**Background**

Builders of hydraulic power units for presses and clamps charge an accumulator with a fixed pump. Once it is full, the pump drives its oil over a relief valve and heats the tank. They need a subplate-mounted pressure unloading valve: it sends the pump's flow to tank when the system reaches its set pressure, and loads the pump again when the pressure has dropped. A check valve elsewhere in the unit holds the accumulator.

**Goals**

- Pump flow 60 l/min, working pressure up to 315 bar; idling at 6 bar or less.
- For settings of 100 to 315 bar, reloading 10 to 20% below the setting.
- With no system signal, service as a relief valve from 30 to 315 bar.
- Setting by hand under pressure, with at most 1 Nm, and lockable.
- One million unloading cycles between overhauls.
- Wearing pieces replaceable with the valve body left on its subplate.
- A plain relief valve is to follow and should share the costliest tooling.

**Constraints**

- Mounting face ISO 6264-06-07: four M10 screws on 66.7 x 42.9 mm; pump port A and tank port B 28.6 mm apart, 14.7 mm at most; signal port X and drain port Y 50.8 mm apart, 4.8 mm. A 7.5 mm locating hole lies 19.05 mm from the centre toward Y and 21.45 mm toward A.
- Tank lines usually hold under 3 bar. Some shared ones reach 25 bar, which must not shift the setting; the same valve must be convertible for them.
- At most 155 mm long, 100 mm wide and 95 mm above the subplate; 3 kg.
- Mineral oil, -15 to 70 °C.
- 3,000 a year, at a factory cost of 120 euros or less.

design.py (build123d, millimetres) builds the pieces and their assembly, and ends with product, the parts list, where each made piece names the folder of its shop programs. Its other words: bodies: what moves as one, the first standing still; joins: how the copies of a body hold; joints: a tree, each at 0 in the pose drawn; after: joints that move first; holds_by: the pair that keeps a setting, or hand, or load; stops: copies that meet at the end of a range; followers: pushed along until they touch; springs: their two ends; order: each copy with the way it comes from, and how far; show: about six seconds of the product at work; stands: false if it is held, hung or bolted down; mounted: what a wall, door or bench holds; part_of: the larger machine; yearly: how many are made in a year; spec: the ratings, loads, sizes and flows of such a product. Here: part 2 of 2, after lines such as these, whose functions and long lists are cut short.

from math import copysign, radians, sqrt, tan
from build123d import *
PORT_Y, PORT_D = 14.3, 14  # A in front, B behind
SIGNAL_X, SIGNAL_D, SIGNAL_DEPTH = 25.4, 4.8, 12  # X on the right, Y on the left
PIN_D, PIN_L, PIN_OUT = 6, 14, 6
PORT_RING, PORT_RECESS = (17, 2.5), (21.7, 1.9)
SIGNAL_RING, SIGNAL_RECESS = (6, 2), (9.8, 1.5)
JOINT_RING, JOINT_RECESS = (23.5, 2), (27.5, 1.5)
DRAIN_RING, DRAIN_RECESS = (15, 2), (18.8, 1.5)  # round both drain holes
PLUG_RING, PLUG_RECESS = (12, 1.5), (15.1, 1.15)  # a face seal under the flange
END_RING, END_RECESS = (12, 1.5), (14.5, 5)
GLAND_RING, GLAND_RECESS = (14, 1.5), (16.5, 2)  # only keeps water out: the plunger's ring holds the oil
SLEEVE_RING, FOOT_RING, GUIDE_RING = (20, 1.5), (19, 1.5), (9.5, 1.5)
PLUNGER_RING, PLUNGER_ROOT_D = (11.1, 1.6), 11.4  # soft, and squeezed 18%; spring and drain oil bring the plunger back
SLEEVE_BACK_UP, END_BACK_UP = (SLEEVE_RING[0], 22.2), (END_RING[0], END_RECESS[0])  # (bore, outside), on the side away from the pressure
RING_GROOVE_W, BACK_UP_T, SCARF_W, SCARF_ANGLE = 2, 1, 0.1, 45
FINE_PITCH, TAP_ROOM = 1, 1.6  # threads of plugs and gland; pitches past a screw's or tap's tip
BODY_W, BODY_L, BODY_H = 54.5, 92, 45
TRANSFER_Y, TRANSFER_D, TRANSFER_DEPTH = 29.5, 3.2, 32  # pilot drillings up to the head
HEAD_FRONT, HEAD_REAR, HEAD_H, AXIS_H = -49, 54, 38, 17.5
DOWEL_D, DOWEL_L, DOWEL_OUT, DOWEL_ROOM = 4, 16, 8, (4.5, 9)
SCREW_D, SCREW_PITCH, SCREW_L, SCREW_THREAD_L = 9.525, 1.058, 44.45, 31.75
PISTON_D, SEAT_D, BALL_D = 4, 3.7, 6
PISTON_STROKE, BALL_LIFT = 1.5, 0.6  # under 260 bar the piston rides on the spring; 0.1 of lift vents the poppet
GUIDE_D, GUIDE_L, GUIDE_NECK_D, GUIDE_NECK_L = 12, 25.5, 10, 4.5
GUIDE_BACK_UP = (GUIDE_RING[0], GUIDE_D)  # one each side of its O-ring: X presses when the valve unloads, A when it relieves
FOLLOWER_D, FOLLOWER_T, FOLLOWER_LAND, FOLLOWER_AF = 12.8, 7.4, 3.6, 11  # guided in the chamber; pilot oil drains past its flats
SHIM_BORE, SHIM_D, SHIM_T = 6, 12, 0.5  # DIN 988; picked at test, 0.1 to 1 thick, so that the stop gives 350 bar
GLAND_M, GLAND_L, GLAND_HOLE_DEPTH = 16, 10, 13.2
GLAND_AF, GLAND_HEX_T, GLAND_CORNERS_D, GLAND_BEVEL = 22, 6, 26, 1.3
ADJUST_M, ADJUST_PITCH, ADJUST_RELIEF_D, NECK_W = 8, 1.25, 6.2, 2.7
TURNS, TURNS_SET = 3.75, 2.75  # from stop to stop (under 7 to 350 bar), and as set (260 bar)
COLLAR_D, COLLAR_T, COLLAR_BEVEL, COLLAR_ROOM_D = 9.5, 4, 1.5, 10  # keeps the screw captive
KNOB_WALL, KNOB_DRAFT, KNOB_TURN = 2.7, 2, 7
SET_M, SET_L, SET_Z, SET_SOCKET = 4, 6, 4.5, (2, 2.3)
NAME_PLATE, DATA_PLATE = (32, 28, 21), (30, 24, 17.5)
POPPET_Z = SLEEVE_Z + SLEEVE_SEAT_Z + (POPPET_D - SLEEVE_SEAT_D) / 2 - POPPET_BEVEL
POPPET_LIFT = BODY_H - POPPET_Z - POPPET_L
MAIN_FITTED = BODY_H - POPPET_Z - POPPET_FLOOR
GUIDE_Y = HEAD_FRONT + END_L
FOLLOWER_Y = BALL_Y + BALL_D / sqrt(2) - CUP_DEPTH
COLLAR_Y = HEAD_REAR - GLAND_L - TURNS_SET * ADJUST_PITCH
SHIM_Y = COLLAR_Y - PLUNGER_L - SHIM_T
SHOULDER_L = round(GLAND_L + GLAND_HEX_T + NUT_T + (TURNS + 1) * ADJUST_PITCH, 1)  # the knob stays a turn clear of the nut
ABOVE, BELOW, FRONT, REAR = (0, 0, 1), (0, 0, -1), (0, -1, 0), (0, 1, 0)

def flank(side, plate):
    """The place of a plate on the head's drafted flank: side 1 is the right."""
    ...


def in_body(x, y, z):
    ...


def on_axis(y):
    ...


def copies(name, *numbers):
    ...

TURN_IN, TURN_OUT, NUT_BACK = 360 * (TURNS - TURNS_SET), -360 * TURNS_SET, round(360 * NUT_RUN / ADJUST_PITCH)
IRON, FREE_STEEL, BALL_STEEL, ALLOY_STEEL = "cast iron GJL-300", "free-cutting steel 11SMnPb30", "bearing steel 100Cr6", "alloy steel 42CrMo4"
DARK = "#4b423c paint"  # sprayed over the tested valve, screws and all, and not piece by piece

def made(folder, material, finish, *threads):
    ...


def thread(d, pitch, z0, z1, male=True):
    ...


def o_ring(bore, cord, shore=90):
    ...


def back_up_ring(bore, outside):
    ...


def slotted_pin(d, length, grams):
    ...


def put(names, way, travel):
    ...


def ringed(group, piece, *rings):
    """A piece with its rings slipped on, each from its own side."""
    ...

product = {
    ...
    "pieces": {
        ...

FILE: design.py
        "Ball follower": made("ball_follower", ALLOY_STEEL, "steel"),
        "Pilot spring": made("pilot_spring", "spring steel", "steel"),
        "Spring plunger": made("spring_plunger", ALLOY_STEEL, "steel"),
        "Gland": made("gland", FREE_STEEL, "blackened steel", thread(GLAND_M, FINE_PITCH, GLAND_HEX_T + RING_GROOVE_W, GLAND_HEX_T + GLAND_L),
                      thread(ADJUST_M, ADJUST_PITCH, 0, GLAND_HEX_T + GLAND_L - COLLAR_T, male=False)),
        "Adjusting screw": made("adjusting_screw", ALLOY_STEEL, "zinc steel", thread(ADJUST_M, ADJUST_PITCH, COLLAR_T + NECK_W, SHOULDER_L)),
        "Knob": made("knob", "zinc", "zinc"),
        "Name plate": made("name_plate", "aluminium 5052-H32", "aluminium"),
        "Data plate": made("data_plate", "aluminium 5052-H32", "aluminium"),
        "Head screw": {"bought": "socket cap screw ASME B18.3 3/8-24 UNF x 1 3/4", "material": ALLOY_STEEL, "finish": DARK, "grams": 33,
                       "threads": [thread(SCREW_D, SCREW_PITCH, SCREW_THREAD_L - SCREW_L, -SCREW_L)]},
        "Lock nut": {"bought": f"ISO4032 M{ADJUST_M}"},
        "Set screw": {"bought": f"ISO4026 M{SET_M}x{SET_L}", "finish": "blackened steel"},
        "Locating pin": slotted_pin(PIN_D, PIN_L, 1.8),
        "Head dowel": slotted_pin(DOWEL_D, DOWEL_L, 0.9),
        "Pilot ball": {"bought": f"BALL {BALL_D}"},
        "Shim": {"bought": f"shim ring {SHIM_BORE} x {SHIM_D} x {SHIM_T}, steel, DIN 988", "material": "steel DC01", "finish": "steel", "grams": 0.33},
        "Drive rivet": {"bought": "grooved pin 2 x 4, round head, steel, ISO 8746", "material": "mild steel", "finish": "zinc steel", "grams": 0.15},
        "Port O-ring": o_ring(*PORT_RING),
        "Pilot O-ring": o_ring(*SIGNAL_RING),
        "Joint O-ring": o_ring(*JOINT_RING),
        "Drain O-ring": o_ring(*DRAIN_RING),
        "Sleeve O-ring": o_ring(*SLEEVE_RING),
        "Sleeve face O-ring": o_ring(*FOOT_RING),
        "Plug O-ring": o_ring(*PLUG_RING),
        "End plug O-ring": o_ring(*END_RING),
        "Guide O-ring": o_ring(*GUIDE_RING),
        "Plunger O-ring": o_ring(*PLUNGER_RING, shore=70),
        "Gland O-ring": o_ring(*GLAND_RING),
        "Sleeve back-up ring": back_up_ring(*SLEEVE_BACK_UP),
        "End plug back-up ring": back_up_ring(*END_BACK_UP),
        "Guide back-up ring": back_up_ring(*GUIDE_BACK_UP),
    },
    "bodies": {
        "frame": ["Body-1"],
        "poppet": ["Poppet-1"],
        "piston": ["Unloading piston-1"],
        "ball": ["Pilot ball-1", "Ball follower-1"],
        "plunger": ["Spring plunger-1", "Plunger O-ring-1", "Shim-1"],
        "adjuster": ["Adjusting screw-1", "Knob-1", "Set screw-1"],
        "nut": ["Lock nut-1"],
    },
    "joins": [
        ["Locating pin-1", "Body-1", "press"],
        ["Head dowel-1", "Body-1", "press"],
        ["Pilot seat-1", "Pilot head-1", "press"],
        # a little oversize and grease keep these in their recesses until the subplate squeezes them
        *[[name, "Body-1", "press"] for name in copies("Port O-ring", 1, 2) + copies("Pilot O-ring", 1, 2)],
        *[[name, "Pilot head-1", "press"] for name in copies("Drive rivet", 1, 2, 3, 4)],
        # screwed tight, with removable thread locker
        ["Inner plug-1", "Body-1", "glue"], ["Inner plug-2", "Body-1", "glue"], ["Orifice-1", "Pilot head-1", "glue"],
        ["End plug-1", "Pilot head-1", "glue"], ["Set screw-1", "Knob-1", "glue"],
    ],
    "joints": [
        {"name": "setting", "type": "screw", "on": "frame", "moves": "adjuster", "at": on_axis(HEAD_REAR), "axis": FRONT, "pitch": ADJUST_PITCH,
         "range": [TURN_OUT, TURN_IN], "after": {"lock": NUT_BACK}, "holds_by": ["Lock nut-1", "Gland-1"]},
        {"name": "lock", "type": "screw", "on": "adjuster", "moves": "nut", "at": on_axis(HEAD_REAR + GLAND_HEX_T), "axis": REAR,
         "pitch": ADJUST_PITCH, "range": [0, NUT_BACK]},  # at the drawn setting; at any other it is run down to the gland again
        {"name": "preload", "type": "slide", "on": "frame", "moves": "plunger", "at": on_axis(COLLAR_Y), "axis": FRONT,
         "range": [TURN_OUT / 360 * ADJUST_PITCH, TURN_IN / 360 * ADJUST_PITCH]},
        {"name": "signal", "type": "slide", "on": "frame", "moves": "piston", "at": on_axis(GUIDE_Y + GUIDE_L / 2), "axis": REAR,
         "range": [0, PISTON_STROKE], "holds_by": "load"},
        # oil cracks the ball open first, and only then does the piston lift it
        {"name": "pilot", "type": "slide", "on": "frame", "moves": "ball", "at": on_axis(FOLLOWER_Y), "axis": REAR, "range": [0, BALL_LIFT]},
        {"name": "lift", "type": "slide", "on": "frame", "moves": "poppet", "at": in_body(0, 0, POPPET_Z), "axis": ABOVE,
         "range": [0, POPPET_LIFT], "holds_by": "load"},
    ],
    "followers": [
        {"joint": "preload", "between": ["Spring plunger-1", "Adjusting screw-1"], "toward": -1},
        {"joint": "pilot", "between": ["Pilot ball-1", "Unloading piston-1"], "toward": -1},
    ],
    "stops": [
        {"joint": "setting", "at": TURN_OUT, "between": ["Adjusting screw-1", "Gland-1"]},
        {"joint": "preload", "at": TURN_IN / 360 * ADJUST_PITCH, "between": ["Spring plunger-1", "Pilot head-1"]},
        {"joint": "lock", "at": 0, "between": ["Lock nut-1", "Gland-1"]},
        {"joint": "lock", "at": NUT_BACK, "between": ["Lock nut-1", "Knob-1"]},
        {"joint": "signal", "at": 0, "between": ["Unloading piston-1", "End plug-1"]},
        {"joint": "signal", "at": PISTON_STROKE, "between": ["Unloading piston-1", "Piston guide-1"]},
        {"joint": "pilot", "at": 0, "between": ["Pilot ball-1", "Pilot seat-1"]},
        {"joint": "lift", "at": 0, "between": ["Poppet-1", "Sleeve-1"]},
        {"joint": "lift", "at": POPPET_LIFT, "between": ["Poppet-1", "Pilot head-1"]},
    ],
    "springs": [
        {"copy": "Main spring-1", "from": ["poppet", in_body(0, 0, BODY_H - MAIN_FITTED)], "to": ["frame", in_body(0, 0, BODY_H)]},
        {"copy": "Pilot spring-1", "from": ["ball", on_axis(FOLLOWER_Y + FOLLOWER_T)], "to": ["plunger", on_axis(SHIM_Y)]},
    ],
    "order": [
        {"put": ["Body-1"]},
        put("Inner plug-1", FRONT, 35),
        put("Inner plug-2", ABOVE, 15),
        put("Plug O-ring-1", FRONT, 10), put("Body plug-1", FRONT, 20),
        put("Plug O-ring-2", REAR, 10), put("Body plug-2", REAR, 20),
        put("Locating pin-1", BELOW, 15),
        put("Head dowel-1", ABOVE, 15),
        put("Sleeve face O-ring-1", ABOVE, 35),
        ringed("sleeve", "Sleeve-1", ("Sleeve back-up ring-1", ABOVE), ("Sleeve O-ring-1", ABOVE)), put("@sleeve", ABOVE, 35),
        put("Poppet-1", ABOVE, 30),
        put("Main spring-1", ABOVE, 30),
        put("Joint O-ring-1", ABOVE, 10),
        {"group": "head", "steps": [
            {"put": ["Pilot head-1"]},
            put("Orifice-1", BELOW, 15),
            put("Pilot seat-1", FRONT, 60),
            ringed("guide", "Piston guide-1", ("Guide back-up ring-1", REAR), ("Guide O-ring-1", REAR), ("Guide back-up ring-2", REAR)),
            put("@guide", FRONT, 55),
            put("Unloading piston-1", FRONT, 60),
            ringed("end plug", "End plug-1", ("End plug back-up ring-1", REAR), ("End plug O-ring-1", REAR)), put("@end plug", FRONT, 25),
            put("Pilot ball-1", REAR, 60),
            put("Ball follower-1", REAR, 55),
            put("Pilot spring-1", REAR, 50),
            ringed("plunger", "Spring plunger-1", ("Plunger O-ring-1", FRONT), ("Shim-1", FRONT)), put("@plunger", REAR, 45),
            {"group": "gland", "steps": [{"put": ["Gland-1"]}, put("Gland O-ring-1", FRONT, 25), put("Adjusting screw-1", FRONT, 50)]},
            put("@gland", REAR, 25),
            put("Lock nut-1", REAR, 25),
            put("Knob-1", REAR, 15),
            put("Set screw-1", Vector(ABOVE).rotate(Axis.Y, KNOB_TURN), 15),
            put(["Pilot O-ring-3", "Drain O-ring-1"], BELOW, 10),
        ]},
        put("@head", ABOVE, 20),
        put(copies("Head screw", 1, 2, 3, 4), ABOVE, 60),
        put("Name plate-1", flank(1, NAME_PLATE).z_axis.direction, 20),
        put(copies("Drive rivet", 1, 2), flank(1, NAME_PLATE).z_axis.direction, 20),
        put("Data plate-1", flank(-1, DATA_PLATE).z_axis.direction, 20),
        put(copies("Drive rivet", 3, 4), flank(-1, DATA_PLATE).z_axis.direction, 20),
        put(copies("Port O-ring", 1, 2) + copies("Pilot O-ring", 1, 2), BELOW, 10),
    ],
    "show": [
        {"move": {"lock": NUT_BACK}, "seconds": 1},
        {"move": {"setting": TURN_IN}, "seconds": 2},
        {"move": {"signal": PISTON_STROKE}, "seconds": 0.7},
        {"move": {"lift": POPPET_LIFT}, "seconds": 1},
        {"move": {"signal": 0}, "seconds": 0.7},
        {"move": {"lift": 0}, "seconds": 0.6},
    ],
    "spec": {
        "size": [88, 135, 89],
        "grams": 2700,
        "mates": [["Body-1", "ISO 6264-06-07 valve", in_body(0, 0, 0), BELOW]],
        "loads": [{"in": "Body-1", "bar": 350}, {"in": "Pilot head-1", "bar": 350}, {"in": "Sleeve-1", "bar": 350},
                  {"joint": "setting", "newton_metres": 0.72}],
        "work": [{"drive": "setting", "by": "hand", "out": "preload", "travel": TURNS * ADJUST_PITCH, "newtons": 376},
                 {"drive": "signal", "by": "fluid", "out": "pilot", "travel": BALL_LIFT, "rated": 440}],  # 350 bar on the piston
        "flows": [
            {"of": "mineral oil", "bar": 350, "in": in_body(0, -PORT_Y, 3), "out": in_body(0, PORT_Y, 3),
             "open": {"lift": POPPET_LIFT, "signal": PISTON_STROKE}, "shut": {"lift": 0, "signal": 0}, "bore": 11},
            {"of": "mineral oil", "bar": 350, "in": in_body(SIGNAL_X, 0, 3), "out": in_body(0, -TRANSFER_Y, BODY_H + AXIS_H - GUIDE_D / 2), "bore": 2},
            {"of": "mineral oil", "bar": 350, "in": in_body(0, 0, BODY_H - 2), "out": in_body(0, PORT_Y, 3),
             "open": {"signal": PISTON_STROKE}, "shut": {"signal": 0}, "bore": 1},
        ],
    },
}
